**Kick-off: crop-spraying drone for the plant-protection service**

A provincial plant-protection service is tendering for multirotor spraying drones. Its two-person crews treat terraced and wet fields that tractors cannot enter. We plan for 400 aircraft a year.

What it must do:
- Carry 10 L of spray and stay up 10 minutes on one charge, taking off full.
- Deliver at least 1.2 L/min over a 4 m swath, through the standard 110-degree flat-fan tips that the depots stock.
- Work from farm tracks: no more than 2.1 m across the turning rotors.
- Stow without tools in a vehicle bay 0.7 m square and 1 m high.
- Weigh no more than 18 kg with batteries and an empty tank, as the crew lifts it by hand.
- Take a 2 g landing with a full tank on level ground without lasting damage.
- Come down level if one motor fails.

What it must fit:
- The service owns chargers and packs: six-cell lithium, 22.2 V, 16 Ah, 195 x 76 x 65 mm, 1.98 kg each, with QS10 plugs. The supply must stay under 60 V DC, so that crews need no electrical licence.

Where it lives:
- It is wetted with pesticide and liquid fertiliser and hosed down every evening. The tender asks for IPX5.
- Depot mechanics must be able to replace any damaged rotor unit with hand tools and no soldering.

Price and service score about equally in this tender. Aim for a middle-priced machine, not a premium one.

We build farm sprayers: plastics, sheet metal and assembly. There is tooling money only for pieces that we make in thousands a year, or where the tool is simple. We have no shop for laying up carbon fibre.

**Design reasoning**

## Ten litres in the air

I budget 14.5 kg with batteries, so take-off is at 24.5 kg, or 240 N. Two of the service's packs in series give 44.4 V, 50.4 V when full, which stays under 60 V. They hold 44.4 x 16 = 710 Wh. Using 80% of that for 10 minutes allows about 3.4 kW; I plan on 3.3 kW in hover.

The other load cases are full thrust on one arm, a 2 g landing, and flight with a motor dead.

## Rotors, folding and the place of the liquid

| Question | Option | At the brief's limits | Outcome |
|---|---|---|---|
| Rotors in 2.1 m, tips 28 mm apart | Four of 853 mm | 2.29 m² of disc | No level flight after a motor fails |
| | Six of 681 mm | 2.19 m² | Chosen |
| | Eight of 561 mm | 1.98 m² | Less disc, a third more drives |
| Stowing in 0.7 m | Arms swing sideways | Motor axes end 491 mm from the centre: 0.98 m across | Too wide |
| | Arms fold up | Thrust pulls the latch open with 51 N m | Latch carries the flight load |
| | Arms fold down | Thrust presses the joint shut | Chosen |
| 10 kg of liquid | Tank 150 mm off the axis | 15 N m to trim, changing as it empties | Wastes thrust |
| | Tank on the axis | Little to trim | Chosen |

I take 610 mm rotors, not 681. They span 1.89 m and keep the folded arms short. Ideal hover power is 1.8 kW, so 3.3 kW allows for 54% overall efficiency.

If one motor stops, its opposite is throttled back. The other four carry 60 N each, and their turning directions still balance. Yaw control is given up.

## A rotor that makes 111 N

Full thrust is 111 N per rotor at 6,200 rpm, 2.8 times the weight in all. Hover needs 40 N at about 3,700 rpm.

- **Torque:** 550 W x 0.85 / 390 rad/s = 1.2 N m in hover, against 1.3 rated. Full thrust scales this to 3.3 N m, against 3.4 peak. A direct-drive outer-rotor motor gives this without a reducer.
- **Bearings:** two 698 bearings share one bore. The shaft's foot screw passes the thrust to the lower one.
- **Blades:** each pulls about 2.5 kN at full speed. Its eye has 140 mm² across the bore, so 18 MPa, but 46 at the bore's edge; a spin test must prove it. The 6 mm pivot stands in hub and hub cap, in double shear at 44 MPa. Blades fold back along the arm.
- **Tube:** a 30 x 27 carbon tube sees 111 N x 418 mm at the socket's mouth, which is 51 MPa.

## A joint that flight holds shut

The hinge pin lies low, 455 mm inboard of the rotor. Thrust turns the arm up with 51 N m and presses its flange against two spines in the upright. At a lever of 67 mm that is about 760 N. I estimate 30 MPa in the upright and 50 in its corners, to be tested.

The catch carries only weight and landing. An arm with a boom weighs about 4.7 N m at the pin, so 2 g pulls about 165 N on a steel tongue 56 mm above it. Two sprung bolts snap behind its barbs. The first barb is a 10-degree wedge that takes up play; the second is square and holds without friction. One hand slides the pads in turn while the other lifts the arm.

## Tank, spray and wash-down

The tank fills the cage, with a recess behind each upright, a sump below and a spout out between two arms. I estimate 10.4 L.

Four size 01 tips give 4 x 0.38 = 1.52 L/min at 2.76 bar, only 7 W of hydraulic work. The bought diaphragm pump is rated for 5 L/min and 5 bar on 60 W, with its relief valve set to 4.5 bar. Booms clip under two opposite arms, and roll aside before those arms fold.

The deck closes the electronics bay with grommets, and the dome squeezes its 5 mm sponge seal by 26%. A sheltered 5 mm breather keeps the barometer true. Drains empty the dish under each motor and the controller's tub.

## Current and leads

Hover draws 3,300 / 44.4 = 74 A. Full thrust draws about 340 A for seconds, within the packs' 400 A. One board joins the packs and fuses each motor at 60 A. Pulling either battery plug isolates everything.

Three leads per arm run from the board and its flight controller through a grommet, the upright's window and the tube. A loop in a flute of the tank feeds the fold. Clear hose, 12 mm for suction and 6 mm for delivery, carries the liquid.

## Pieces at 400 aircraft a year

| Pieces | Material | Process and what it asks |
|---|---|---|
| Ring, deck, radar plate, tray, antenna tabs | 6061-T6 | Laser-cut flat, anodised; no tool |
| Dome tab | 5052-H32 | Laser-cut, one bend |
| Legs | 6061-T6 | Laser-cut, bent soft, then aged |
| Uprights, sockets | PA6-GF30 | Moulded, 2,400 a year; draft, ribs, reamed bores |
| Pads, collars, lenses | PA6, ASA, PC | Moulded |
| Catch bolts, tongues, springs | Stainless 304 | Laser-cut; springs coiled |
| Hinge pins, rotor shafts | Stainless 303 | Turned |
| Motor mounts, heat sinks | A380 | Die-cast with fins; bearing seat bored after |
| Bell caps, spacers, mast foot and plate | 6061-T6 | Turned |
| Hubs, hub caps | 6061-T6 | Milled from bar |
| Blades, two hands | PA6-GF30 | Moulded; thick root cored |
| Tank; its necks | HDPE | Rotomoulded; necks turned and spin-welded |
| Filler cap; outlet cap | PP; acetal | Moulded, thread turned; turned |
| Tank and battery pads, filler gasket | EPDM, FKM | Die-cut |
| Dome | ASA | Vacuum-formed on one simple tool |
| Power board | FR4 | Etched in heavy copper |

Tubes, frameless motors, speed controllers, pump, nozzles, radar and flight electronics are bought.

## Building it and mending it

Legs, uprights and pump go on the lower ring. The tank drops in and the deck closes the cage. Finished arms are pinned on and their leads drawn through. Board, tray, batteries and dome follow, and the blades come last. Blue arms turn clockwise and orange ones the other way, so the colour shows which hand of blade an arm takes.

To change an arm, the mechanic lifts out batteries and tray, pulls a power and a signal plug, and takes off an E-clip and a pin. Two screws in the hub cap free a pair of blades.

## Against the brief

| Target | Verdict |
|---|---|
| 10 L | To be tested; 10.4 L estimated |
| 10 minutes | To be tested; 10.3 min at a steady 24.5 kg, 9.3 at the counted 26.2 kg, about 12 if that sprays |
| 1.2 L/min | Met: 1.52 |
| 4 m swath | To be tested |
| 2.1 m across | Met: 1.89 m |
| Bay 0.7 x 0.7 x 1 m, no tools | Missed until there is a stand to fold and stow it on; the folded size would fit, at about 0.57 m across and 0.86 m high with booms |
| 18 kg | Met on the first count of 16.2 kg; to be weighed |
| 2 g landing | To be tested; on four feet a leg sees 23 N m with drift, against 35; on two it bends |
| Motor failure | To be tested; 60 N a rotor takes about 1.8 N m, or 1.9 at the counted weight, above the 1.3 rated, so for the descent only; how long the windings stand it is to be worked out |
| Under 60 V | Met: 50.4 V |
| IPX5 | To be tested |
| Pesticide and fertiliser | Not shown; PC lenses, ASA dome and brass fittings are to be soaked in both, and changed if they crack |
| Rotor unit changed by hand tools | Met: E-clip, pin and plugs, no soldering |
| Middle price | Not costed; to be done before the tender |
| Tooling | Met: moulded and die-cast pieces run from 2,400 a year, except tank, dome and filler cap at 400, whose tools are simple |

Weak spots, all of them open:
- Folded arms and booms hang about 0.33 m below the feet, and more if a boom has slid outward. The crew must lift the aircraft to fold it, and the bay needs a stand. Held by hand, 16 kg can drop on whoever folds the arms, so before release a stand must be designed that carries the aircraft during folding too, and fits into the bay with it. It has to hold the feet at least 0.33 m up, or 0.45 m to clear a boom that has slid right out, and at most 1 - 0.53 = 0.47 m, to pass under the bay's roof. To be worked out are a shape past which six arms and two booms can swing down, a footing that doesn't tip on a farm track, and how two people set the aircraft on it and move both into the bay. The model still has no stand.
- A first count of the pieces comes nearer 16.2 kg than 14.5. That still meets 18 kg, but a steady hover with a full tank drops to about 9.3 minutes. Spraying empties the tank in 10 / 1.52 = 6.6 minutes. Even at full weight until then, the charge left carries the empty aircraft, at 49% of the power, for 2.7 / 0.49 = 5.5 more. The service must still be asked whether spraying counts; if not, the empty aircraft has to come down to 15.0 kg.
- The motors have little torque in hand, 1.28 N m against 1.3 in hover at the counted weight, so they go on the bench first. If they overheat, they need a larger stator.
- A drifting 2 g landing on two feet bends the legs: 46 N m against 35. They must be thicker than the 4.76 mm drawn; 6 mm would take 35 x (6 / 4.76)² = 56.

design.py (build123d, millimetres) builds the pieces and their assembly, and ends with product, the parts list, where each made piece names the folder of its shop programs. Its other words: bodies: what moves as one, the first standing still; joins: how the copies of a body hold; joints: a tree, each at 0 in the pose drawn; stops: copies that meet at the end of a range; springs: their two ends; cables: drawn only; order: each copy with the way it comes from, and how far; show: about six seconds of the product at work; bends: pressed aside as the other moves; carries: the load of its use; yearly: how many are made in a year; spec: the ratings, loads, sizes and flows of such a product; drives: what moves each axis; tools: tool points with their payload; balances: it walks, flies, swims or balances; tolerances: datums, sizes and fits that matter, by piece. Part 1 of 4:

FILE: design.py
"""Six-rotor 10 L crop sprayer with folding arms. Millimetres and degrees; the filler faces -y."""
from functools import cache
from math import atan2, cos, degrees, hypot, radians, sin, sqrt, tan

from build123d import *


# ---- Cage
ARM_COUNT = 6
CAGE_BOTTOM, CAGE_TOP, CAGE_R = 221, 351, 168
PLATE_R = 170
RING_T, DECK_T, THIN_T = 3.04, 2.28, 1.52
RING_Z, DECK_TOP = CAGE_BOTTOM - RING_T, CAGE_TOP + DECK_T
RING_BORE_R = 120
BREATHER_D = 5  # in the middle of the deck, sheltered by tank and board; it keeps the barometer at the outside pressure
M3_TAP, M3_CLEAR, M4_TAP, M4_CLEAR = 2.5, 3.4, 3.3, 4.5
CLINCH_HOLE, STUD_D = {3: 4.2, 4: 5.4}, 4  # holes of self-clinching nuts and studs
DRAFT = 1

# ---- Upright, about the arm's root: x outward, z up
ROOT_X, ROOT_Z = 162.5, 303
UPRIGHT_HALF, UPRIGHT_DEPTH, UPRIGHT_WALL, UPRIGHT_FLANGE = 52, 15, 3, 4
UPRIGHT_LOW, UPRIGHT_HIGH = CAGE_BOTTOM - ROOT_Z, CAGE_TOP - ROOT_Z
LAND_LOW, LAND_HIGH = -54, 36  # the flat on which socket and pads lie
INSERT_X, INSERT_Y, INSERT_D, INSERT_L = -8.2, 46, 5, 8
PEG_Y, PEG_D, PEG_H, PEG_HOLE = 36, 4, 2, 4.2  # two pegs at each end place it on ring and deck
WINDOW_HALF, WINDOW_LOW, WINDOW_HIGH, BRIDGE_Z, BRIDGE_H = 9.7, -21, 32.5, 13, 4.5  # the leads pass under the bridge, the tongue over it
SPINE_T, RIB_T = 4.4, 3  # a spine runs from end to end on each side of the window
PIN_X, PIN_Z, PIN_D = 22.5, -37, 6
KNUCKLE_R, KNUCKLE_HALF, LUG_Y, LUG_T, LUG_LEAD_IN = 8.5, 10, 11.2, 4.4, 0.8
HEEL_L, HEEL_HALF, LEDGE_DROP, LEDGE_T = 17, 7, 14, 4  # the stop of the folded arm
PIN_SHANK_D, PIN_HEAD_D, PIN_HEAD_H, PIN_CHAMFER = PIN_D - 0.04, 9.2, 2, 0.5
PIN_GRIP, PIN_GROOVE_D, PIN_GROOVE_W = 2 * (LUG_Y + LUG_T) + 0.3, 5, 0.8  # the groove takes a DIN 6799 5 E-clip
PIN_L, PIN_CENTRE = PIN_GRIP + 2.5, 1  # the centre hole stays in the tip
BUSH_D, BUSH_L, BUSH_FLANGE = 8, 8, 1

# ---- Way of the leads
# An arm's three leads lie side by side in a flat braided sleeve, and are gripped in the deck and in the tube's root. The 122 mm between
# hang as a loop in a flute of the tank, bent to R 13 or more. The fold draws the loop out to R 25; raising the arm lets it back.
LEAD_X, LEAD_HOLE, LEAD_Z, LOOP_R, LOOP_Z = -28, 22, -7, 15, -10  # the hole passes an XT60 plug
FLUTE_X, FLUTE_W = -45, 26
ARM_LEADS = [(4, 3.4), (4, -3.4), (2.5, 0)]  # plus, minus and signal: diameter, and place across the sleeve
SERVICE_SIDES = {0: -1, 4: 1}  # arm: the side of its loop on which the leads of the pump, or of meter and radar, run down
SERVICE_D, SERVICE_XS, SERVICE_Y, SERVICE_HOLE, GROMMET_LIP, GROMMET_BOSS = 2.5, (-3, 0, 3), 7.5, 13, 1.2, 4

# ---- Catches behind the pads
# A steel tongue in the socket passes through the upright, and a bolt springs in behind each of its two barbs. The first barb is a
# self-locking wedge, on the middle of which its bolt takes up all play. The second is square and lies deeper, as a second lock that needs no friction:
# when the first pad is slid and the arm sinks onto it, the first bolt stays open on its crest, so one hand works the pads in turn while the other lifts the arm.
# The tongue and the backs of the fitted bolts are wiped with PTFE dry lubricant; the fronts of the bolts stay dry, and grip the ribs.
CATCH_Z, CATCH_TRAVEL, CATCH_SPARE, SECOND_SPARE = -5, 4, 1.5, 0.3  # the spare travel of the first bolt, and of the second, lies inward
TONGUE_Z, TONGUE_T, TONGUE_HALF, TONGUE_CREST, TONGUE_TIP, TONGUE_TAIL = 19.5, 3.04, 5, 9.2, -21, 47.5
TONGUE_HOLES, TONGUE_HOLE_D = (12, 24, 40), 4  # the socket is moulded through them
BARB_WEDGE, BARB_STAGGER, BARB_LAND, RAMP_LEAD = 10, 1.5, 0.8, 0.8  # each ramp starts so far inside the nose of its bolt
BOLT_T, BOLT_HALF, BOLT_X, BOLT_NOSE, BOLT_TAIL, BOLT_LEG = 3.04, 6, -9, TONGUE_HALF + CATCH_SPARE, 38, 9
BOLT_HEAD = TONGUE_Z - CATCH_Z  # from the line of pad and spring up to that of the tongue
# A lip beside each spine backs its bolt against the entering tongue. A notch in the bolt passes the lip further inward than the pad lets it go
KEEPER_Y, KEEPER_W, KEEPER_H, KEEPER_PLAY, BOLT_ENTRY = 13.8, 4, 2, 0.25, 3.5
KEEPER_X, KEEPER_Z = BOLT_X - BOLT_T - KEEPER_PLAY, TONGUE_Z - BOLT_HALF
STEM_Y, STEM_W, STEM_H = 33, 7, 9
PAD_T, PAD_IN, PAD_TIP, PAD_HALF, PAD_PLAY = 3, 27, 47, 23, 0.2
SPRING_D, SPRING_WIRE, SPRING_COILS, SPRING_SEAT, SPRING_FREE = 5, 0.5, 6, 49, 15
SPRING_L = SPRING_SEAT - BOLT_TAIL

# ---- Arm, along its tube from the root
DIHEDRAL, FOLD = 2, 95
TUBE_D, TUBE_BORE, TUBE_START = 30, 27, 6
MOTOR_X = 478
SOCKET_L, SOCKET_ROOT_R, SOCKET_R, SOCKET_SEAT = 60, 24.5, 19, 36
RIB_HALF, RIB_TOP, KEEL_HALF, KEEL_BOTTOM = 8.5, 32, 11, -26
CROSS_BOLT_X, CROSS_BOLT_HALF, CROSS_HOLE = 50, 19.6, 4.2
COLLAR_LONG, COLLAR_SHORT, COLLAR_D = 22, 9, 33
ROOT_KEY_W, ROOT_KEY_L = 3, 4  # a key in the socket stops and clocks the tube by a notch in its end
GLUE_WAY_ANGLES, GLUE_WAY_D, GLUE_WAY_L = (-19, 19), 3, 13  # two grooves under the rib take up spare adhesive
LEAD_GRIP_D, LEAD_GRIP_L = TUBE_BORE + 0.8, 8  # a slit rubber plug grips the leads at each end of the tube

# ---- Power unit, about the rotor's axis at the height of the tube's
BASE_R, BASE_RIM, BASE_DECK, BASE_WALL = 35.6, 16, 13, 2.5
NECK_END, NECK_HALF, NECK_DEPTH, TUB_R, CLAMP_GAP = -89, 18.3, 18.3, 32.5, 0.3
TUBE_STOP = -44
TUBE_L = MOTOR_X + TUBE_STOP - TUBE_START - 1
KEY_X, KEY_D, KEY_HOLE = -62, 6, 6.3  # a peg in the clamp enters the tube, and keeps the motor level and on it
NOSE_R, NOSE_HALF, NOSE_DEPTH, LENS_HALF, LENS_H = 46, 21, 14, 16, 10
LENS_R = NOSE_R - BASE_WALL - 0.1
FIN_PITCH, FIN_T, FIN_OUT, FIN_COUNT = 5, 2.2, 4.2, 23
FIN_FIRST, SADDLE_FINS, SADDLE_FIN_H = 27.5, range(12, 20), 14  # these fins go on up the flanks of the saddle
CLAMP_SCREWS = [(x, y) for x in (-85, -75) for y in (-21.5, 21.5)]
CLAMP_LUG, CLAMP_BOSS, CLAMP_GRIP = 5, 6.5, 0.02
GATE_W = 15  # a flat on the rim of each casting, where its gate is trimmed
BASE_SCREWS = [(x, y) for x in (-22.5, 22.5) for y in (-21.5, 21.5)]
BASE_SCREW_Z, BASE_THREAD_L = -4, 8
SPIGOTS, SPIGOT_D, SPIGOT_H = BASE_SCREWS[::3], 5.5, 1.5  # two of the screws' bosses enter the heat sink
# The stator's three leads end in a plug that passes a grommet, clocks the stator, and meets the controller's socket as the base closes
PHASE_X, PHASE_W, PHASE_L, PHASE_LOW, PHASE_PITCH, PHASE_D, PHASE_CUP, PHASE_RUBBER = 21.5, 8, 20, -4, 6, 4, 8, 1.5
DRAIN_ANGLES, DRAIN_W, WEEP_XS, WEEP_D = (-135, -45, 45, 135), 4, (-35, -20), 2.5  # the dish under the bell and the tub both drain
LEAD_IN = 0.5  # at the mouths of seats and the ends of spigots
POST_D, POST_PLAY, POST_LOW, POST_TOP, LIP_D = 24, 0.06, 9, 32.5, 16.5
BEARING_D, BEARING_W, SHAFT_D = 19, 6, 8  # bearing 698
BEARING_TOP, BEARING_SEAT_D = 31, BEARING_D + 0.02  # the seat is H7: the outer rings slide in, and are bonded
SPACER_D, SPACER_L, SPACER_BAND = BEARING_D - 0.1, BEARING_TOP - POST_LOW - 2 * BEARING_W, 0.02
INNER_SPACER_D, INNER_SPACER_BORE, INNER_COLLAR_D, INNER_COLLAR_L = 11, SHAFT_D + 0.1, LIP_D - 0.5, 2
STATOR_D, STATOR_Z, STATOR_H, WINDING_OUT = 62, 17.5, 15, 2.7
BELL_D, BELL_BORE, BELL_LOW, BELL_TOP, BELL_LID, BELL_SPIGOT = 72, 68, 17, 41, 2, 36.5
BELL_SPIGOT_D, BELL_BOSS_D, BELL_CONE_D, BELL_EDGE = BELL_BORE + 0.08, 11.2, 17.2, 1.5
SHAFT_HEAD_D, SHAFT_HEAD_H, SHAFT_HOLE_L, SHAFT_CHAMFER = 14, 1.5, 10, 0.4
SHAFT_BEARING_D, SHAFT_PRESS_D = SHAFT_D + 0.006, SHAFT_D + 0.03  # k5 in the bearings, pressed into the cap
SHAFT_LOW = POST_LOW + 0.3  # screw and washer clamp the inner rings and their spacer against the bell
HUB_SCREWS = [(x, y) for x in (-6, 6) for y in (-13.5, 13.5)]
HUB_FLANGE, HUB_BAR, HUB_HALF, HUB_EAR = 2.5, 6, 10, 4
PIVOT_X, PIVOT_D, PIVOT_L = 27, 6, 22  # the hardened pin stands in hub and cap alike, in double shear
HUB_PIN_D, HUB_PIN_H, CAP_PIN_D, CAP_PIN_H = PIVOT_D - 0.02, 5, PIVOT_D + 0.02, 4
HUB_REGISTER_D, HUB_REGISTER_H = SHAFT_HEAD_D + 0.1, SHAFT_HEAD_H + 0.1
# The eye's 140 mm2 bear the 2.5 kN that the blade pulls at full speed with 18 MPa, 46 at the bore; glass-filled nylon needs it this tall
BLADE_T, BLADE_EYE_R, BLADE_WASHER_T = 12, 11, 0.8
ROOT_SLOTS, ROOT_SLOT_W, ROOT_SLOT_Z = [(6, 11, -6), (7.5, 22, 0.2), (6, 22, 6.4)], 2, 0.8  # they core the root from below: from x, to x, at y
SLEEVE_D, BLADE_BORE = 10, 10.1  # a plain bronze sleeve is bonded in it
DISC_D, DISC_BORE, DISC_T, DISC_FREE, DISC_FITTED = 12.5, 6.2, 0.35, 0.8, 0.6  # DIN 2093 C 12.5: 125 N on the sleeve set the blade's friction
HUB_H = HUB_BAR + BLADE_WASHER_T + BLADE_T + DISC_FITTED
BLADE_Z = BELL_TOP + HUB_BAR + BLADE_WASHER_T + BLADE_T / 2
CAP_SCREW_X, HUB_BLOCK_R, HUB_CAP_T, HUB_RIB_T, CAP_CENTRE_D = 11, 4, 3.4, 1.6, 5
# From the pivot: x, leading edge (y, z), trailing edge (y, z), thickness
BLADE_ROWS = [(5, 9, 0, -9, 0, 9), (9, 10.8, 0, -10.8, 0, 9), (14, 14, 0.4, -13.6, -1.2, 8), (20, 18, 1.2, -18.4, -3.6, 6.6),
              (28, 20.5, 2.5, -24.5, -7, 5.8), (43, 21, 4, -30, -9.4, 4.9), (61, 21, 4.6, -30, -9.2, 4.6), (81, 20.2, 5.1, -28.8, -7.2, 4.3),
              (103, 19.3, 5.5, -27, -5, 4), (129, 18.2, 5.9, -24.5, -3, 3.7), (159, 17, 6.2, -21, -1, 3.4), (193, 15, 6.5, -17, 1, 3),
              (223, 13.3, 6.5, -14, 2.3, 2.6), (247, 12, 6.5, -11.8, 3.1, 2.3), (263, 11, 6.5, -10.4, 3.6, 2.1), (271, 10, 6.4, -9.4, 3.8, 2),
              (276, 7.4, 6.1, -7, 4.2, 1.8), (278, 4, 5.7, -3.8, 4.6, 1.6)]
HUB_ANGLES = [173.5, 138.5, 15.5, 101, 134.5, 111]
BLADE_LAGS = [2.5, 9, -7, 3.5, -1, -3]

# ---- Tank, about the middle of its seat
TANK_PAD_W, TANK_PAD_L, TANK_PAD_T, TANK_PAD_CORNER, TANK_GAP, TANK_PAD_R = 16, 50, 3, 3, 2.5, 140
TANK_Z, TANK_H = CAGE_BOTTOM + TANK_GAP, CAGE_TOP - CAGE_BOTTOM - 2 * TANK_GAP
TANK_R, TANK_FLAT, TANK_WALL, TANK_CORNER = 165, ROOT_X - UPRIGHT_DEPTH - 1.5, 3, 7
SUMP_R, SUMP_LOW_R, SUMP_DEPTH, OUTLET_Z, OUTLET_END, OUTLET_D = 107, 98, 73, -86, -104, 40
FILLER_Y, SPOUT_R, SPOUT_LOW, SPOUT_TOP, FILLER_D, FILLER_TOP = -236, 35, 92, 120, 64, 144
FILLER_CAP_D, FILLER_SKIRT_D, FILLER_CAP_H, CAP_WALL, GASKET_T, GASKET_FITTED = 68, 77, 27, 2.5, 2, 1.6
GASKET_SEAT_D, GASKET_SEAT_H, GASKET_BORE = 60, 1.2, 46
GASKET_D = GASKET_SEAT_D + 1.2  # squeezed into its seat, and too wide to drop through the thread
VENT_D, VENT_R, VENT_COUNT = 1.5, 3.8, 3  # air holes over the umbrella valve
NECK_PITCH, CAP_RELIEF, PORT_PITCH = 3, 5, 1.337  # the necks are M64 x 3 and M40 x 3
# Each spin-welded neck: thread, height, relief at its root (diameter, length), hole in the tank, bore
FILLER_NECK = (FILLER_D, FILLER_TOP - SPOUT_TOP, 60, 6, 50, 45)
OUTLET_NECK = (OUTLET_D, OUTLET_Z - OUTLET_END, 36, 4, 32, 28.5)
OUTLET_CAP_D, OUTLET_CAP_H, OUTLET_CAP_FLOOR, OUTLET_PORT = 47, 24, 8, 13.16  # the port is G1/4
OUTLET_CAP_Z = TANK_Z + OUTLET_END - GASKET_FITTED

# ---- Dome, about the middle of its rim
DOME_Z, DOME_R, DOME_FLAT, DOME_WALL = 357, 167.5, 166.3, 1.5
DOME_SHOULDER, DOME_CROWN, DOME_STEP_R = 56, 800, 3.5
DOME_LAYERS = [(165.5, 3.8, None), (168, 3.4, 76), (171, 3, 57)]  # height, draft and half width of body, step and band
DOME_FACET_X, DOME_FACET_Z, DOME_FACET_SLOPE = 145, 94, 52
DOME_SCREW_X, DOME_SCREW_Z = 8, 18
HINGE_Y, HINGE_Z, HINGE_SCREW_Y, LEAF_T = -170.3, DECK_TOP + 3.5, -180, 1.5
DOME_LOCK_Y, DOME_TAB_W = 178, 28
DOME_TAB_LEAN, DOME_TAB_H, DOME_TAB_TOE, DOME_TAB_BEND = DOME_LAYERS[-1][1], 29, 186, 1.6
SEAL_T = 5  # the shut dome squeezes it by 26%
STAY_X, STAY_Y, STAY_EYE, STAY_LOOP_X, STAY_LOOP_Y = 135, 28, 3.5, 100, -109  # the dome's stay cord

# ---- Legs, radar, antennas and mast
LEG_T, LEG_W, LEG_BEND, LEG_START, LEG_KNEE, LEG_ANKLE, LEG_TOE = 4.76, 34, 12, 127, 182, 203, 250
LEG_CORNER = 5
LEG_LEAN = degrees(atan2(LEG_ANKLE - LEG_KNEE, RING_Z - LEG_T))
LEG_SCREW_R = 136
INSERT_R = hypot(ROOT_X + INSERT_X, INSERT_Y)
LEG_ANGLE = 41
LEG_BOLT_R, LEG_BOLT_Y = (INSERT_R * f(radians(60 - LEG_ANGLE) - atan2(INSERT_Y, ROOT_X + INSERT_X)) for f in (cos, sin))  # each leg shares a screw with an upright
LEG_ANGLES = [LEG_ANGLE, 180 - LEG_ANGLE, 180 + LEG_ANGLE, -LEG_ANGLE]
RADAR_PLATE_HALF, RADAR_PLATE_NEAR, RADAR_PLATE_FAR = 60, -163, -246
RADAR_PLATE_SCREWS = [(x, -172) for x in (-39, 39)]
RADAR_SCREWS = [(x, -232) for x in (-39, 39)]
RADAR_TIE_HOLES = [(x, -184) for x in (-52, 52)]
ANTENNA_ANGLES, ANTENNA_SCREW_R, ANTENNA_R = [220, 320], 175, 190
MAST_ANGLE, MAST_R, MAST_D, MAST_L, MAST_SCREW_X, MAST_FLANGE, MAST_FOOT_H, MAST_SEAT = 138, 187, 8, 145, 11, 3, 30, 12
MAST_FLANGE_D, MAST_FOOT_ROOT_D, MAST_FOOT_TIP_D, MAST_SEAT_D = 30, 14, 12, MAST_D + 0.1
MAST_PLATE_H, MAST_PLATE_T, MAST_PLATE_SEAT, MAST_PLATE_BOSS_D = 13, 2, 10, 11
MAST_WAY_D, MAST_LEAD_D, MAST_LEAD_Z = 6, 5.5, 6.5
STRAP_ANGLES, STRAP_SCREW_R, STRAP_T = [147, 200], 176, 1.5
SHORT_STRAP, LONG_STRAP = [(204, 0), (236, -20), (243, -48)], [(192, 0), (203, -40), (226, -75), (230, -165), (220, -232), (196, -296)]

# ---- Booms, along the arm from its root
BOOM_D, BOOM_DROP, BOOM_START, BOOM_L = 16, 45, 90, 522
NOZZLE_XS, CLIP_XS, CLIP_W = [128, 580], [152, 257], 13
CLIP_MOUTH, CLIP_WALL, HOSE_SEAT = 100, 2.4, 4.5
BOOM_POSES = {0: (46, 52), 3: (0, 70)}
NOZZLE_TEE_Z, NOZZLE_TEE_HALF, NOZZLE_END, NOZZLE_VALVE_Z = -26, 15, -90, -45
NOZZLE_CLAMP_W, NOZZLE_CLAMP_L, NOZZLE_TOP, NOZZLE_SCREW_Y = 40, 24, 11, 13.5
TIP_L, TIP_W, TIP_H = 14, 8, 14.5  # tip and slot lie along the boom, so that the four fans overlap across the track
NOZZLE_R, BAYONET_R, BAYONET_W, BAYONET_Z, BAYONET_TURN = 9.5, 12, 4, 7, 90  # the cap keys the tip, and stops on two lugs of the stem

# ---- Under the cage and under the dome
PUMP_X, PUMP_Y, PUMP_DROP = -30, 138, 36
PUMP_INLET_Y, PUMP_OUTLET_Y, PUMP_MOTOR_X, PUMP_END, PUMP_INLET_L = -16, 16, 36, 80, 20
PUMP_SCREWS = [(x, PUMP_Y + y) for x in (-60, 60) for y in (-12, 12)]  # beyond both ends of the can, where a socket reaches their nuts
PIPE_Z, METER_Z, ELBOW_REACH, ELBOW_DEPTH, METER_L, HOSE_DEPTH = 114, 98, 26, 14, 66, 12
METER_END = ELBOW_REACH - ELBOW_DEPTH + METER_L
BOARD_W, BOARD_TAIL_W, BOARD_FRONT, BOARD_SHOULDER, BOARD_END, BOARD_T, BOARD_RISE = 104, 94, -70, 80, 147, 2, 10
BOARD_Z = DECK_TOP + BOARD_RISE
BOARD_SCREWS = [(way * x, y) for x, y in ((45, -62), (45, 72), (42, 142)) for way in (-1, 1)]
# Each socket: the middle between its two pins, and the way it faces
MOTOR_SOCKETS = [(44, 12, 0), (44, 48, 0), (-44, 48, 180), (-44, 12, 180), (-44, -24, 180), (44, -24, 0)]
BATTERY_SOCKETS = [(-28, 128, 90), (28, 128, 90)]  # they stand upright behind the tray, where a gloved hand gets round each plug
SMALL_SOCKETS = [(26, -62, -90), (-26, -62, -90)]  # pump, power module
XT60, QS10, XT30 = (15.6, 8.2, 8, 7.4, 7.2, 2.7), (36, 18, 14, 16, 20, 7), (10.2, 5.2, 8.2, 5.9, 5, 1.9)  # width, height, body, nose, pitch and hole of the pins
SOCKET_ROWS = [(XT60, MOTOR_SOCKETS), (QS10, BATTERY_SOCKETS), (XT30, SMALL_SOCKETS)]
BOARD_CORNER, PLUG_BODY = 6, 12
RADAR_HEADER, CURRENT_HEADER = (-36, -49), (6, 72)
TRAY_RISE, TRAY_W, TRAY_L = 45, 154, 196
TRAY_Z = DECK_TOP + TRAY_RISE
TRAY_SCREWS = [(x, y) for x in (-52, 52) for y in (-105, 105)]
BATTERY_W, BATTERY_L, BATTERY_H, BATTERY_STRAP_Y = 76, 195, 65, 50
BATTERY_Z = TRAY_Z + DECK_T + TANK_PAD_T
BATTERY_PADS = [(x, y) for x in (-38, 38) for y in (-85, -28, 28, 85)]
CONTROLLER, CONTROLLER_PAD = (48, 73, 18), 3
SIGNAL_PLUG, SIGNAL_PLUG_IN, SIGNAL_RISE = (8, 7, 4), 5, 12  # length, width and height; how deep it sits; its height on the controller
# Each of the controller's sockets: the way it faces, and its place to the left of that side's middle
SIGNAL_SOCKETS = {"arm 1": (0, 0), "arm 2": (0, 28), "arm 3": (180, -28), "arm 4": (180, 0), "arm 5": (180, 12), "arm 6": (0, -28), "pump": (0, -12), "meter": (180, 21),
                  "radar": (180, 30), "satellite": (180, -14), "supply": (-90, -6), "radio": (-90, 6), "light": (90, 6), "current": (90, -6)}
POWER_MODULE, POWER_MODULE_AT = (50, 30, 14), (-12, -116, DECK_TOP)
RECEIVER, RECEIVER_AT = (40, 20, 12), (0, -146, DECK_TOP)
STATUS_LIGHT, STATUS_LIGHT_AT = (13, 11, 7), (-23, 181, DECK_TOP)

# ---- Ranges and speeds
BLADE_SWING, BOOM_ROLL, DOME_OPEN = (-114, 115), 106, 75.8
BOOM_IN, BOOM_OUT = SOCKET_L + COLLAR_LONG - CLIP_XS[0] + CLIP_W / 2, MOTOR_X + NECK_END - CLIP_XS[1] - CLIP_W / 2
ROTOR_RPM, PUMP_RPM = 6200, 3500

LOW = (Align.CENTER, Align.CENTER, Align.MIN)
HIGH = (Align.CENTER, Align.CENTER, Align.MAX)
ALONG_X, ALONG_Y = (0, 90, 0), (-90, 0, 0)  # turn z into +x, into +y


def polar(r, angle, side=0):
    """The point r out at that angle, and side to the left of it."""
    a = radians(angle)
    return r * cos(a) - side * sin(a), r * sin(a) + side * cos(a)


def slope(angle):
    return tan(radians(angle))


def outline(points, plane=Plane.XY):
    """A sketch with these corners; a third number rounds that corner."""
    with BuildSketch(plane) as sketch:
        with BuildLine():
            Polyline([p[:2] for p in points], close=True)
        make_face()
        for x, y, r in (p for p in points if len(p) == 3):
            fillet(sketch.vertices().sort_by_distance((x, y, 0))[0], r)
    return sketch.sketch


def turned(points):
    """A body of revolution about z, from its half section (radius, z)."""
    section = outline(points, Plane.XZ)
    with BuildPart() as part:
        revolve(section, Axis.Z)
    return part.part


def make_sleeve(outside, bore, length):
    with BuildPart() as part:
        Cylinder(outside / 2, length, align=LOW)
        Hole(bore / 2)
    return part.part


# ================================================================ Cage
INSERT_HOLES = [polar(ROOT_X + INSERT_X, 60 * k, side) for k in range(ARM_COUNT) for side in (-INSERT_Y, INSERT_Y)]
LEAD_HOLES = [polar(ROOT_X + LEAD_X, 60 * k) for k in range(ARM_COUNT)]
RING_LEAD_HOLES = [polar(ROOT_X + LEAD_X, 60 * k, side * SERVICE_Y) for k, side in SERVICE_SIDES.items()]
PEG_HOLES = [polar(ROOT_X + INSERT_X, 60 * k, side) for k in range(ARM_COUNT) for side in (-PEG_Y, PEG_Y)]
DECK_M3 = ([(x, HINGE_SCREW_Y) for x in (-DOME_SCREW_X, DOME_SCREW_X)] + [polar(ANTENNA_SCREW_R, a) for a in ANTENNA_ANGLES]
           + [polar(MAST_R + x, MAST_ANGLE) for x in (-MAST_SCREW_X, MAST_SCREW_X)] + [polar(STRAP_SCREW_R, a) for a in STRAP_ANGLES])
DECK_M4 = [(0, DOME_LOCK_Y)]
LEG_HOLES = [polar(LEG_BOLT_R, angle, LEG_BOLT_Y * (-1) ** n) for n, angle in enumerate(LEG_ANGLES)]
LEG_SCREWS = [p for n, angle in enumerate(LEG_ANGLES) for p in (polar(LEG_SCREW_R, angle), polar(LEG_BOLT_R, angle, -LEG_BOLT_Y * (-1) ** n))]


def make_deck():
    """The floor of the electronics bay: a grommet, peg, screw or nut fills each of its holes but the breather."""
    ears = [(-90, 186, 34), (90, 188, 64), (MAST_ANGLE, 204, 32)] + [(a, 181, 16) for a in ANTENNA_ANGLES] + [(STRAP_ANGLES[1], 182, 22), (STRAP_ANGLES[0], 182, 30)]
    with BuildPart() as part:
        with BuildSketch():
            Circle(PLATE_R)
            for angle, reach, width in ears:
                with Locations(Rot(0, 0, angle) * Pos(reach - 25, 0)):
                    RectangleRounded(50, width, 4)
        extrude(amount=DECK_T)
        for places, d in ((INSERT_HOLES, M4_CLEAR), (PEG_HOLES, PEG_HOLE), (LEAD_HOLES, LEAD_HOLE), (BOARD_SCREWS + TRAY_SCREWS, M3_CLEAR), (DECK_M3, CLINCH_HOLE[3]), (DECK_M4, CLINCH_HOLE[4])):
            with Locations(places):
                Hole(d / 2)
        Hole(BREATHER_D / 2)
    return part.part


def make_lower_ring():
    with BuildPart() as part:
        with BuildSketch():
            Circle(PLATE_R)
            with Locations([(x, y + 10) for x, y in RADAR_PLATE_SCREWS]):
                SlotCenterToCenter(20, 12, rotation=90)
            Circle(RING_BORE_R, mode=Mode.SUBTRACT)
        extrude(amount=RING_T)
        for places, d in ((INSERT_HOLES, M4_CLEAR), (PEG_HOLES, PEG_HOLE), (PUMP_SCREWS + LEG_SCREWS, STUD_D), (RING_LEAD_HOLES, SERVICE_HOLE), (RADAR_PLATE_SCREWS, M3_CLEAR)):
            with Locations(places):
                Hole(d / 2)
    return part.part


def make_radar_plate():
    with BuildPart() as part:
        with BuildSketch():
            with Locations((0, (RADAR_PLATE_NEAR + RADAR_PLATE_FAR) / 2)):
                RectangleRounded(2 * RADAR_PLATE_HALF, RADAR_PLATE_NEAR - RADAR_PLATE_FAR, 4)
        extrude(amount=DECK_T)
        with Locations(RADAR_PLATE_SCREWS + RADAR_SCREWS):
            Hole(M3_CLEAR / 2)
        with Locations(RADAR_TIE_HOLES):
            Hole(M4_CLEAR / 2)
    return part.part


def make_battery_tray():
    with BuildPart() as part:
        with BuildSketch():
            RectangleRounded(TRAY_W + 8, TRAY_L, 8)
            with Locations([(x, y * 0.9) for x, y in TRAY_SCREWS]):
                SlotCenterToCenter(abs(TRAY_SCREWS[0][1]) * 0.2, 16, rotation=90)
            with GridLocations(TRAY_W + 8, 2 * BATTERY_STRAP_Y, 2, 2):
                RectangleRounded(10, 24, 2, mode=Mode.SUBTRACT)
            with GridLocations(68, 56, 2, 3):
                RectangleRounded(52, 40, 8, mode=Mode.SUBTRACT)
        extrude(amount=DECK_T)
        with Locations(TRAY_SCREWS):
            Hole(M3_CLEAR / 2)
    return part.part


def make_leg():
    """Flat bar, bent in the T4 temper under the ring at the top and outward at the foot; aged to T6, it springs back from 35 N m."""
    shift = LEG_T / 2 * slope(45 - LEG_LEAN / 2)
    side = outline([(LEG_START, RING_Z), (LEG_KNEE + shift, RING_Z, LEG_BEND + LEG_T), (LEG_ANKLE + shift, LEG_T, LEG_BEND), (LEG_TOE, LEG_T), (LEG_TOE, 0),
                    (LEG_ANKLE - shift, 0, LEG_BEND + LEG_T), (LEG_KNEE - shift, RING_Z - LEG_T, LEG_BEND), (LEG_START, RING_Z - LEG_T)], Plane.XZ)
    with BuildPart() as part:
        extrude(side, amount=LEG_W / 2, both=True)
        upright_edges = part.edges().filter_by(Axis.Z).sort_by(Axis.X)
        fillet(upright_edges[:2] + upright_edges[-2:], LEG_CORNER)
        with Locations((LEG_SCREW_R, 0, RING_Z), (LEG_BOLT_R, -LEG_BOLT_Y, RING_Z), (LEG_BOLT_R, LEG_BOLT_Y, RING_Z)):
            Hole(M4_CLEAR / 2, LEG_T + 1)
    return part.part


@cache
def upright_shell(inset=0):
    """The curved panel with its flat land; inset by the wall, its inside."""
    back, front = -UPRIGHT_DEPTH - inset, 10
    half = UPRIGHT_HALF + inset
    narrow = half - (front - back) * slope(DRAFT)
    plan = outline([(back, -half), (front, -narrow), (front, narrow), (back, half)])
    land = outline([(-inset, LAND_LOW - inset / 2), (7 - inset, LAND_LOW - 7 - inset / 2), (7 - inset, LAND_HIGH + 5 + inset / 2), (-inset, LAND_HIGH + inset / 2)], Plane.XZ)
    with BuildPart() as part:
        with BuildSketch(Plane.XY.offset(UPRIGHT_LOW - inset)):
            add(plan)
            with Locations((-ROOT_X, 0)):
                Circle(CAGE_R - inset, mode=Mode.INTERSECT)
        extrude(amount=UPRIGHT_HIGH - UPRIGHT_LOW + 2 * inset)
        extrude(land, amount=half + 5, both=True, mode=Mode.SUBTRACT)
    return part.part


@cache
def upright_room():
    """The hollow behind the panel: pockets between its ribs, and the channels in which the bolts slide between those ribs and their lips."""
    top, low, side, back = UPRIGHT_HIGH - UPRIGHT_FLANGE, UPRIGHT_LOW + UPRIGHT_FLANGE, SPRING_SEAT + 0.2, -UPRIGHT_DEPTH - 1
    boss_y, boss_h = INSERT_Y - 6, INSERT_L + 3 - UPRIGHT_FLANGE
    under, throat, over = CATCH_Z - BOLT_HALF - 0.25, KEEPER_Z - 0.25, TONGUE_Z + BOLT_HALF + 0.25
    ribs = [(boss_y, 55, top - boss_h, 55), (boss_y, 55, -90, low + boss_h), (WINDOW_HALF, WINDOW_HALF + SPINE_T, -90, 55), (23, 23 + RIB_T, -90, 55),  # y0, y1, z0, z1
            (12, 55, over + 0.2, over + 0.2 + RIB_T), (12, 24, throat - RIB_T, throat), (25, 55, 3, 3 + RIB_T), (25, 55, under - 2, under + 1.2), *((-1, 55, z, z + RIB_T) for z in (-34, -58))]
    reach, entry = BOLT_TAIL + CATCH_TRAVEL + 0.6, BOLT_TAIL - BOLT_LEG - BOLT_ENTRY - 0.4
    half = [(reach, over), (reach, under), (entry, under), (entry, throat)]
    inside, channel = upright_shell(UPRIGHT_WALL), outline(half + [(-y, z) for y, z in half[::-1]], Plane.YZ.offset(back))
    with BuildPart() as part:
        with BuildSketch(Plane.YZ.offset(back)):
            with Locations((0, (top + low) / 2)):
                Rectangle(2 * side, top - low)
        extrude(amount=UPRIGHT_DEPTH + 5, taper=DRAFT)
        add(inside, mode=Mode.INTERSECT)
        for y0, y1, z0, z1 in ribs:
            with BuildSketch(Plane.YZ.offset(3)):
                with Locations([(way * (y0 + y1) / 2, (z0 + z1) / 2) for way in (-1, 1)]):
                    Rectangle(y1 - y0, z1 - z0)
            extrude(amount=UPRIGHT_DEPTH + 5, dir=(-1, 0, 0), taper=0.7, mode=Mode.SUBTRACT)
        extrude(channel, amount=BOLT_X - back, dir=(1, 0, 0), taper=0.6)
        extrude(keeper_faces(RIB_T / 2), amount=KEEPER_X - back, dir=(-1, 0, 0), taper=DRAFT, mode=Mode.SUBTRACT)
    return part.part


def keeper_faces(root):
    """The fronts of both lips, from so far under the bolts' heads."""
    with BuildSketch(Plane.YZ.offset(KEEPER_X)) as sketch:
        with Locations([(way * (KEEPER_Y + KEEPER_W / 2), KEEPER_Z - root) for way in (-1, 1)]):
            Rectangle(KEEPER_W, KEEPER_H + root, align=(Align.CENTER, Align.MIN))
    return sketch.sketch


def keeper_ways():
    """The mould reaches the lips through two small windows, which the socket's flange covers."""
    faces = keeper_faces(0.6)
    with BuildPart() as part:
        extrude(faces, amount=1 - KEEPER_X, dir=(1, 0, 0), taper=-3)
    return part.part


@cache
def upright_windows():
    """The window of leads and tongue, with a bridge between them that is rounded behind, and the slots of the pads' stems."""
    behind = Plane.YZ.offset(-UPRIGHT_WALL - 0.2)
    window = outline([(-WINDOW_HALF, WINDOW_LOW, 3), (WINDOW_HALF, WINDOW_LOW, 3), (WINDOW_HALF, WINDOW_HIGH - 2.5, 2), (TONGUE_HALF, WINDOW_HIGH, 2),
                      (-TONGUE_HALF, WINDOW_HIGH, 2), (-WINDOW_HALF, WINDOW_HIGH - 2.5, 2)], behind)
    bridge = outline([(3, BRIDGE_Z - BRIDGE_H / 2), (3, BRIDGE_Z + BRIDGE_H / 2), (-UPRIGHT_WALL, BRIDGE_Z + BRIDGE_H / 2, 2), (-UPRIGHT_WALL, BRIDGE_Z - BRIDGE_H / 2, 2)], Plane.XZ)
    with BuildPart() as part:
        extrude(window, amount=5, dir=(1, 0, 0))
        extrude(bridge, amount=WINDOW_HALF + 1, both=True, mode=Mode.SUBTRACT)
        with BuildSketch(behind):
            for way, spare in ((1, CATCH_SPARE), (-1, SECOND_SPARE)):
                with Locations((way * (STEM_Y + (CATCH_TRAVEL - spare) / 2), CATCH_Z)):
                    RectangleRounded(STEM_W + CATCH_TRAVEL + spare, STEM_H + 0.6, 1)
        extrude(amount=5)
    return part.part


@cache
def upright_outside():
    """The panel with its pegs, the two lugs of the hinge, and the ledge on which the folded arm stops."""
    shell, peg = upright_shell(), turned([(0, 0), (PEG_D / 2, 0), (PEG_D / 2 - 0.03, PEG_H - 0.6), (PEG_D / 2 - 0.6, PEG_H), (0, PEG_H)])
    a = radians(32)
    lug = [(-1, PIN_Z + KNUCKLE_R + (PIN_X + 1) * slope(DRAFT)), (PIN_X + KNUCKLE_R, PIN_Z + KNUCKLE_R - 0.15, KNUCKLE_R - 0.3),
           (PIN_X + KNUCKLE_R, PIN_Z - KNUCKLE_R * tan(radians(45) - a / 2), KNUCKLE_R - 0.3), (-1, PIN_Z - KNUCKLE_R / cos(a) - (PIN_X + 1) * tan(a))]
    lug_side, tip = outline(lug, Plane.XZ), PIN_X + KNUCKLE_R
    lead_in = outline([(tip - 2.5, -LUG_Y), (tip, -LUG_Y - LUG_LEAD_IN - 0.2), (tip, LUG_Y + LUG_LEAD_IN + 0.2), (tip - 2.5, LUG_Y)], Plane.XY.offset(PIN_Z))
    with BuildPart() as part:
        extrude(lug_side, amount=20, both=True)
        with BuildSketch(Plane.YZ.offset(-2)):
            with Locations([(way * (LUG_Y + LUG_T / 2), PIN_Z) for way in (-1, 1)]):
                Rectangle(LUG_T + 0.4, 90)
        extrude(amount=40, taper=0.6, mode=Mode.INTERSECT)
        extrude(lead_in, amount=KNUCKLE_R + 1, both=True, mode=Mode.SUBTRACT)
        with BuildSketch(Plane.YZ.offset(-1)):
            with Locations((0, PIN_Z - LEDGE_DROP)):
                Rectangle(2 * LUG_Y + 3, LEDGE_T)
        extrude(amount=PIN_X - KNUCKLE_R + 1, taper=DRAFT)
        add(shell)
        for z, turn in ((UPRIGHT_LOW, (180, 0, 0)), (UPRIGHT_HIGH, (0, 0, 0))):
            with Locations([Location((INSERT_X, y, z), turn) for y in (-PEG_Y, PEG_Y)]):
                add(peg)
    return part.part


def insert_holes():
    with BuildPart() as part:
        for z, align in ((UPRIGHT_LOW, LOW), (UPRIGHT_HIGH, HIGH)):
            with Locations([(INSERT_X, y, z) for y in (-INSERT_Y, INSERT_Y)]):
                Cylinder(INSERT_D / 2, INSERT_L + 1, align=align)
    return part.part


@cache
def make_upright(reamed=True):
    outside, hollows = upright_outside(), [upright_room(), upright_windows(), keeper_ways(), insert_holes()]
    with BuildPart() as part:
        add(outside)
        add(hollows, mode=Mode.SUBTRACT)
        if reamed:
            with Locations((PIN_X, 0, PIN_Z)):
                Cylinder(PIN_D / 2, 40, rotation=ALONG_Y, mode=Mode.SUBTRACT)
            with Locations((PIN_X, -LUG_Y - LUG_T, PIN_Z)):  # lead-in of the pin
                Cone(PIN_D / 2 + PIN_CHAMFER, PIN_D / 2 - 0.1, PIN_CHAMFER + 0.1, rotation=ALONG_Y, align=LOW, mode=Mode.SUBTRACT)
    return part.part


def pad_hole():
    """Cored for a 2.9 tapping screw."""
    with BuildPart() as part:
        with Locations((STEM_Y, 0, BOLT_X)):
            Cylinder(1.15, 7.8, align=LOW)
    return part.part


def make_catch_pad():
    """The arrow beside the arm's root; its stem carries the bolt. x runs along its travel."""
    arrow = outline([(PAD_IN, -PAD_HALF, 1.5), (PAD_IN + 9, -PAD_HALF, 1.5), (PAD_TIP + 0.5, 0, 2), (PAD_IN + 9, PAD_HALF, 1.5), (PAD_IN, PAD_HALF, 1.5)], Plane.XY.offset(PAD_PLAY))
    with BuildPart() as part:
        extrude(arrow, amount=PAD_T, dir=(0, 0, 1), taper=4)
        with BuildSketch(Plane.XY.offset(PAD_PLAY)):
            with Locations((STEM_Y, 0)):
                RectangleRounded(STEM_W, STEM_H, 1)
        extrude(amount=PAD_PLAY - BOLT_X, dir=(0, 0, -1), taper=0.6)
        add(pad_hole(), mode=Mode.SUBTRACT)
    return part.part


def make_catch_bolt():
    """Flat, as cut: x runs along its travel. The head bars the tongue, the leg reaches down to the pad, and the tang guides the spring."""
    tang, tip, leg = 1.2, SPRING_SEAT - CATCH_TRAVEL - 0.6, BOLT_TAIL - BOLT_LEG
    top, throat = BOLT_HEAD + BOLT_HALF, BOLT_HEAD - BOLT_HALF
    near, far, roof = KEEPER_Y + BOLT_ENTRY - KEEPER_PLAY, KEEPER_Y + KEEPER_W + BOLT_ENTRY + KEEPER_PLAY, throat + KEEPER_H + 2 * KEEPER_PLAY
    plan = outline([(leg, -BOLT_HALF, 1), (BOLT_TAIL, -BOLT_HALF, 1), (BOLT_TAIL, -tang), (tip, -tang, 1), (tip, tang, 1), (BOLT_TAIL, tang), (BOLT_TAIL, top, 1),
                    (BOLT_NOSE, top, 1), (BOLT_NOSE, throat, 1), (near, throat), (near, roof, 1), (far, roof, 1), (far, throat), (leg, throat, 0.5)])
    with BuildPart() as part:
        extrude(plan, amount=BOLT_T, dir=(0, 0, 1))
        with Locations((STEM_Y, 0)):
            Hole(1.55)
    return part.part


def make_catch_tongue():
    """Flat, as cut: x runs along the arm from its root. The barb on the left is the first to bear; the bolt on the right rests on a shoulder."""
    seat = (BOLT_X - BOLT_T) / cos(radians(DIHEDRAL)) + (TONGUE_Z - TONGUE_T / 2) * slope(DIHEDRAL)  # where it meets the back of the bolt's nose

    def side(way, deeper, wedge, neck, spare):
        root, crest = (seat - deeper - (y - BOLT_NOSE) * slope(wedge) for y in (neck, TONGUE_CREST))
        return [(root, way * neck, 0.6), (crest, way * TONGUE_CREST), (crest - BARB_LAND, way * TONGUE_CREST), (TONGUE_TIP, way * (BOLT_NOSE - spare - RAMP_LEAD), 1)]

    shoulder = [(-UPRIGHT_WALL, -TONGUE_HALF, 2), (BOLT_X + 2, -BOLT_NOSE, 2)]
    plan = outline([(TONGUE_TAIL, -TONGUE_HALF, 2), *shoulder, *side(-1, BARB_STAGGER, 0, BOLT_NOSE, SECOND_SPARE), *side(1, 0, BARB_WEDGE, TONGUE_HALF, CATCH_SPARE)[::-1], (TONGUE_TAIL, TONGUE_HALF, 2)])
    with BuildPart() as part:
        extrude(plan, amount=TONGUE_T, dir=(0, 0, 1))
        with Locations([(x, 0) for x in TONGUE_HOLES]):
            Hole(TONGUE_HOLE_D / 2)
    return part.part


def make_catch_spring():
    return make_sleeve(SPRING_D, SPRING_D - 2 * SPRING_WIRE, SPRING_L)


def make_hinge_pin():
    r, head, groove, c = PIN_SHANK_D / 2, PIN_HEAD_D / 2, PIN_GROOVE_D / 2, PIN_CHAMFER
    return turned([(0, -PIN_HEAD_H), (head - c, -PIN_HEAD_H), (head, c - PIN_HEAD_H), (head, 0), (r, 0), (r, PIN_GRIP), (groove, PIN_GRIP), (groove, PIN_GRIP + PIN_GROOVE_W),
                   (r, PIN_GRIP + PIN_GROOVE_W), (r, PIN_L - c), (r - c, PIN_L), (PIN_CENTRE, PIN_L), (0, PIN_L - PIN_CENTRE)])


def make_hinge_bush():
    return turned([(PIN_D / 2 + 0.01, BUSH_FLANGE), (6, BUSH_FLANGE), (6, 0), (BUSH_D / 2 + 0.015, 0), (BUSH_D / 2 + 0.015, 1.5 - BUSH_L), (BUSH_D / 2 - 0.3, 1 - BUSH_L), (PIN_D / 2 + 0.01, 1 - BUSH_L)])


# ================================================================ Arm
LEVEL = Rot(0, DIHEDRAL, 0)  # the upright's frame, seen from the rising arm
TONGUE = Pos(0, 0, TONGUE_Z - TONGUE_T / 2)


def along_x(points):
    """A body of revolution about x, from its half section (x, radius)."""
    section = outline(points)
    with BuildPart() as part:
        revolve(section, Axis.X)
    return part.part


@cache
def socket_outside():
    """Flared sleeve with the flange that bears on the upright's spines, the top rib, the keel, and the knuckle with its heel."""
    sleeve = along_x([(-3, 0), (-3, SOCKET_ROOT_R + 0.4), (40, SOCKET_R + 0.3, 60), (SOCKET_L, SOCKET_R - 0.2, 1.2), (SOCKET_L, 0)])
    rib = outline([(-3, 0), (-3, RIB_TOP), (11, RIB_TOP, 8), (SOCKET_L - 0.6, SOCKET_R + 0.6, 1.5), (SOCKET_L - 0.6, 0)], Plane.XZ)
    keel = outline([(-3, 0), (-3, KEEL_BOTTOM), (SOCKET_L - 2, KEEL_BOTTOM + 1, 3), (SOCKET_L - 2, 0)], Plane.XZ)
    flange = outline([(-3, -18.5), (3.4, -18.5), (3.4, RIB_TOP - 1), (-3, RIB_TOP - 1)], Plane.XZ)
    level = Plane(LEVEL * Plane.XZ.location)
    heel_way, drop = 90 - FOLD, KNUCKLE_R
    heel = [(PIN_X + x, PIN_Z + z) for x, z in (polar(0, -heel_way, -drop + 0.01), polar(HEEL_L, -heel_way, -drop + 0.01))]
    web = outline([(5, KEEL_BOTTOM + 2.5), (PIN_X - 6, PIN_Z - 4), heel[0], (*heel[1], 2), (SOCKET_L - 5, KEEL_BOTTOM + 4)], level)
    sole = outline([(PIN_X + x, PIN_Z + z) for x, z in (polar(along, -heel_way, up - drop + 0.01) for along, up in ((3, 0), (HEEL_L - 0.5, 0), (HEEL_L - 0.5, 3), (3, 3)))], level)
    with BuildPart() as part:
        extrude(flange, amount=PAD_IN - CATCH_SPARE - 0.4, both=True, taper=DRAFT)
        Cone(RIB_TOP, RIB_TOP - 1, 12, rotation=ALONG_X, mode=Mode.INTERSECT)
        add(sleeve)
        extrude(rib, amount=RIB_HALF, both=True, taper=5)
        extrude(keel, amount=KEEL_HALF, both=True, taper=2)
        with Locations(LEVEL):
            Box(10, 80, 90, align=(Align.MAX, Align.CENTER, Align.CENTER), mode=Mode.SUBTRACT)
        with BuildSketch(Plane.XZ):  # seats of the cross bolt
            with Locations((CROSS_BOLT_X, 0)):
                Circle(5.4)
        extrude(amount=CROSS_BOLT_HALF, both=True, taper=2)
        extrude(web, amount=1.8, both=True)
        extrude(sole, amount=HEEL_HALF, both=True, taper=0.6)
        with BuildSketch(level):
            with Locations((PIN_X, PIN_Z)):
                Circle(KNUCKLE_R - 0.2)
        extrude(amount=KNUCKLE_HALF, both=True, taper=DRAFT)
        with BuildSketch(level):
            with Locations([(PIN_X + x, PIN_Z + 8) for x in (-6, 6)]):
                Rectangle(2.8, 10)
        extrude(amount=KNUCKLE_HALF - 0.4, both=True, taper=DRAFT)
    return part.part


@cache
def socket_seat():
    """The bore in which the tube is bonded. Its mouth has a lead-in, and a shallow way runs along its floor to the key."""
    r, key = TUBE_D / 2 + 0.05, TUBE_START + ROOT_KEY_L
    mouth = r + (SOCKET_L - SOCKET_SEAT) * slope(0.55)
    bore = along_x([(SOCKET_SEAT, 0), (SOCKET_SEAT, r), (SOCKET_L - 0.6, mouth), (SOCKET_L, mouth + 0.6), (SOCKET_L, 0)])
    way = outline([(key, -10), (key, -r), (SOCKET_L, -r - (SOCKET_L - key) * slope(0.55)), (SOCKET_L, -9)], Plane.XZ)
    with BuildPart() as part:
        extrude(way, amount=ROOT_KEY_W / 2 + 0.5, both=True)
        add(bore)
        with Locations([Rot(angle, 0, 0) * Pos(SOCKET_L, 0, r) for angle in GLUE_WAY_ANGLES]):
            Cone(GLUE_WAY_D / 2 - 0.15, GLUE_WAY_D / 2, GLUE_WAY_L, rotation=ALONG_X, align=HIGH)
    return part.part


@cache
def socket_room():
    """The hollow that opens to the root. Four ribs in it carry the tube's end, a broad one the tongue, and one in the keel the key."""
    r, cover = TUBE_D / 2 + 0.05, TONGUE_Z + TONGUE_T / 2 + 2.5
    flare = along_x([(-2, 0), (-2, SOCKET_ROOT_R - 3.2), (SOCKET_SEAT, r + 1), (SOCKET_SEAT, 0)])
    pockets = [([(-2, cover), (-2, RIB_TOP - 3), (10, RIB_TOP - 3.3), (27, cover + 1.7), (27, cover + 0.3)], RIB_HALF - 3),
               ([(-2, -10), (-2, KEEL_BOTTOM + 3.2), (54, KEEL_BOTTOM + 4.4), (54, -18), (SOCKET_SEAT - 0.01, -17.6), (SOCKET_SEAT - 0.01, -10)], KEEL_HALF - 3.2)]
    ribs = [(angle, r, 2.4, SOCKET_SEAT + 1) for angle in (55, 135, 225, 305)] + [(0, r, 2 * RIB_HALF - 1.5, SOCKET_SEAT + 1), (180, r - 1.4, ROOT_KEY_W - 0.2, SOCKET_L - 5)]
    with BuildPart() as part:
        add(flare)
        for side, half in pockets:
            with BuildPart():
                extrude(outline(side, Plane.XZ), amount=half + 1, both=True)
                extrude(outline([(-3, -half - 0.2), (56, -half + 0.5), (56, half - 0.5), (-3, half + 0.2)]), amount=40, both=True, mode=Mode.INTERSECT)
        for angle, crest, width, end in ribs:
            rib_side = outline([(-3, crest + (SOCKET_SEAT + 3) * slope(0.55)), (end, crest - (end - SOCKET_SEAT - 1) * slope(0.55)), (end, cover - 0.5), (-3, cover - 0.5)], Plane.XZ)
            rib_plan = outline([(-4, -width / 2), (end + 1, -width / 2 - end * slope(0.6)), (end + 1, width / 2 + end * slope(0.6)), (-4, width / 2)])
            with BuildPart(mode=Mode.PRIVATE) as rib:
                extrude(rib_side, amount=RIB_HALF + 1, both=True)
                extrude(rib_plan, amount=30, both=True, mode=Mode.INTERSECT)
            with Locations(Rot(angle, 0, 0)):
                add(rib.part, mode=Mode.SUBTRACT)
    return part.part

@cache
def make_socket(drilled=True):
    outside, hollows = socket_outside(), [socket_room(), socket_seat(), TONGUE * make_catch_tongue()]
    with BuildPart() as part:
        add(outside)
        add(hollows, mode=Mode.SUBTRACT)
        with Locations([LEVEL * Pos(PIN_X, 0, PIN_Z) * Rot(way, 0, 0) for way in (-90, 90)]):  # cored, to be reamed
            Cone(BUSH_D / 2 - 0.25, BUSH_D / 2 - 0.12, KNUCKLE_HALF, align=LOW, mode=Mode.SUBTRACT)
        if drilled:
            with Locations(LEVEL * Pos(PIN_X, 0, PIN_Z)):
                Cylinder(BUSH_D / 2, 2 * KNUCKLE_HALF, rotation=ALONG_Y, mode=Mode.SUBTRACT)
            with Locations((CROSS_BOLT_X, 0, 0)):
                Cylinder(CROSS_HOLE / 2, 50, rotation=ALONG_Y, mode=Mode.SUBTRACT)
    return part.part


def collar_bore():
    r = TUBE_D / 2 + 0.05
    return turned([(0, 0), (r + COLLAR_LONG * slope(0.55), 0), (r, COLLAR_LONG + 1), (0, COLLAR_LONG + 1)])


def make_collar(hollow=True):
    """The ferrule that seats the tube against the socket's mouth; its end slants, with the long side up."""
    tilt, bore = degrees(atan2(COLLAR_LONG - COLLAR_SHORT, COLLAR_D)), collar_bore()
    with BuildPart() as part:
        Cone(COLLAR_D / 2 + 0.3, COLLAR_D / 2 - 0.2, COLLAR_LONG + 1, align=LOW)
        split(bisect_by=Plane(Pos(0, 0, (COLLAR_LONG + COLLAR_SHORT) / 2) * Rot(0, tilt, 0)), keep=Keep.BOTTOM)
        if hollow:
            add(bore, mode=Mode.SUBTRACT)
    return part.part


def make_arm_tube():
    with BuildPart() as part:
        Cylinder(TUBE_D / 2, TUBE_L, align=LOW)
        Hole(TUBE_BORE / 2)
        with Locations((0, 0, CROSS_BOLT_X - TUBE_START)):
            Cylinder(CROSS_HOLE / 2, 40, rotation=ALONG_Y, mode=Mode.SUBTRACT)
        with Locations((0, 0, MOTOR_X + KEY_X - TUBE_START)):
            Cylinder(KEY_HOLE / 2, 20, rotation=ALONG_X, align=HIGH, mode=Mode.SUBTRACT)
        with Locations((TUBE_D / 2, 0, 0)):
            Box(6, ROOT_KEY_W + 0.2, ROOT_KEY_L, align=LOW, mode=Mode.SUBTRACT)
    return part.part


def make_lead_grip():
    with BuildPart() as part:
        Cylinder(LEAD_GRIP_D / 2, LEAD_GRIP_L, rotation=ALONG_X, align=HIGH)
        for d, y in ARM_LEADS:
            with Locations((0, y, LEAD_Z)):
                Cylinder(d / 2, LEAD_GRIP_L, rotation=ALONG_X, align=HIGH, mode=Mode.SUBTRACT)
    return part.part


# ================================================================ Power unit
@cache
def hull(way, radius, half, depth, corner, start=NECK_END):
    """Round tub and neck in one, rising (way 1) or falling (way -1) from the parting, with rounded flanks."""
    with BuildPart() as part:
        with BuildSketch() as plan:
            Circle(radius)
            with Locations((start - 20, 0)):
                Rectangle(20 - start, 2 * half, align=(Align.MIN, Align.CENTER))
            fillet(plan.vertices().filter_by_position(Axis.X, -radius, -5), 50 - half)
        extrude(amount=depth, dir=(0, 0, way), taper=2.5)
        far = part.faces().sort_by(Axis.Z)[-1 if way > 0 else 0]
        fillet(far.edges().sort_by(Axis.X)[1:], corner)
        split(bisect_by=Plane(Pos(start, 0, 0) * Rot(0, 90 + 2 * way, 0)), keep=Keep.TOP)
    return part.part


def nose(profile):
    """The lamp's nose at the outer end, from its half section about the rotor's axis."""
    ring, way = turned(profile), 1 if sum(p[1] for p in profile) > 0 else -1
    with BuildPart() as part:
        with BuildSketch():
            with Locations((45, 0)):
                Rectangle(50, 2 * NOSE_HALF)
        extrude(amount=20, dir=(0, 0, way), taper=3)
        add(ring, mode=Mode.INTERSECT)
    return part.part


def nose_room(way, depth):
    with BuildPart() as part:
        with BuildSketch():
            Circle(NOSE_R - BASE_WALL)
            with Locations((40, 0)):
                Rectangle(50, 2 * (NOSE_HALF - BASE_WALL), mode=Mode.INTERSECT)
        extrude(amount=depth, dir=(0, 0, way), taper=3)
    return part.part


def tube_seat():
    """The clamp as its screws have drawn it onto the tube."""
    r = (TUBE_D - CLAMP_GRIP) / 2
    return along_x([(NECK_END - 2, 0), (NECK_END - 2, r + 1.5), (NECK_END + 1.4, r), (TUBE_STOP, r), (TUBE_STOP + 0.2, 10.5), (-26, 10.5), (-26, 0)])


def clamp_lugs(way, height):
    x0, x1, reach = NECK_END + 0.8, CLAMP_SCREWS[-1][0] + 4.5, CLAMP_SCREWS[-1][1] + 4
    with BuildPart() as part:
        with BuildSketch():
            with Locations(((x0 + x1) / 2, 0)):
                RectangleRounded(x1 - x0, 2 * reach, 3)
        extrude(amount=height, dir=(0, 0, way), taper=2.5)
    return part.part


def gate_land(way):
    with BuildPart() as part:
        with BuildSketch():
            with Locations((0, BASE_R - 2)):
                Rectangle(GATE_W, 4)
        extrude(amount=BASE_WALL - 0.2, dir=(0, 0, way), taper=2)
    return part.part


def fins(way, numbers, height, draft, within):
    """The fins of these numbers, counted from the nose, as far as a hull reaches."""
    tip = FIN_T - 2 * height * slope(draft)
    fin = outline([(-FIN_T / 2, 0), (FIN_T / 2, 0), (tip / 2, way * height), (-tip / 2, way * height)], Plane.XZ)
    with BuildPart() as blade:
        extrude(fin, amount=40, both=True)
    with BuildPart() as part:
        with Locations([(FIN_FIRST - FIN_PITCH * n, 0) for n in numbers]):
            add(blade.part)
        add(within, mode=Mode.INTERSECT)
    return part.part


def phase_plan(grow, z):
    """The section of the phase plug, grown all round; one square end keys it."""
    x0, x1, y, r = PHASE_X - PHASE_W / 2 - grow, PHASE_X + PHASE_W / 2 + grow, PHASE_L / 2 + grow, PHASE_W / 2 + grow - 0.5
    return outline([(x0, -y, 1.5 + grow), (x1, -y, 1.5 + grow), (x1, y, r), (x0, y, r)], Plane.XY.offset(z))


@cache
def mount_outside(machined=True):
    """Pedestal with the stator's post and the drains of its dish, the finned saddle over the tube, and the top of the nose."""
    seat = (POST_D - POST_PLAY) / 2
    post = [(POST_D / 2 + 2.2, BASE_DECK), (POST_D / 2 + 2, STATOR_Z), (seat, STATOR_Z), (seat, POST_TOP - LEAD_IN), (seat - LEAD_IN, POST_TOP)]
    if not machined:
        post = [(POST_D / 2 + 2.2, BASE_DECK), (POST_D / 2 + 1.98, STATOR_Z + 0.4), (POST_D / 2 + 0.85, STATOR_Z + 0.4), (POST_D / 2 + 0.3, POST_TOP)]
    pedestal = turned([(0, 0), (BASE_R, 0), (BASE_R - 0.5, BASE_RIM), (BASE_R - 2.3, BASE_RIM), (BASE_R - 2.5, BASE_DECK), *post, (0, POST_TOP)])
    saddle = hull(1, TUB_R, NECK_HALF, NECK_DEPTH, 14.5)
    under_bell = turned([(0, 5), (BASE_R - 1.4, 5), (BASE_R - 1.4, BASE_RIM - 0.8), (BELL_D / 2 + 1, BASE_RIM - 0.8), (BELL_D / 2 + 12, NECK_DEPTH + 0.5), (0, NECK_DEPTH + 0.5)])
    top = nose([(BASE_R - 3, 0), (NOSE_R, 0), (NOSE_R - 0.3, 7, 4), (BASE_R - 0.2, BASE_RIM - 1.5), (BASE_R - 3, BASE_RIM - 1.5)])
    lugs, land = clamp_lugs(1, CLAMP_LUG), gate_land(1)
    ribs = fins(1, SADDLE_FINS, SADDLE_FIN_H + 1, 2, hull(1, BASE_R - 1, NECK_HALF + FIN_OUT, SADDLE_FIN_H, 5))
    with BuildPart() as part:
        add([saddle, ribs])
        add(under_bell, mode=Mode.SUBTRACT)
        add([pedestal, top, lugs, land])
        with BuildSketch(Plane.XY.offset(BASE_DECK)):
            with Locations([Rot(0, 0, angle) * Pos(BASE_R - 1, 0) for angle in DRAIN_ANGLES]):
                Rectangle(5, DRAIN_W)
        extrude(amount=BASE_RIM - BASE_DECK + 1, taper=-5, mode=Mode.SUBTRACT)
        with Locations(SPIGOTS):
            Cone(SPIGOT_D / 2 - 0.25, SPIGOT_D / 2, SPIGOT_H, align=HIGH)
    return part.part
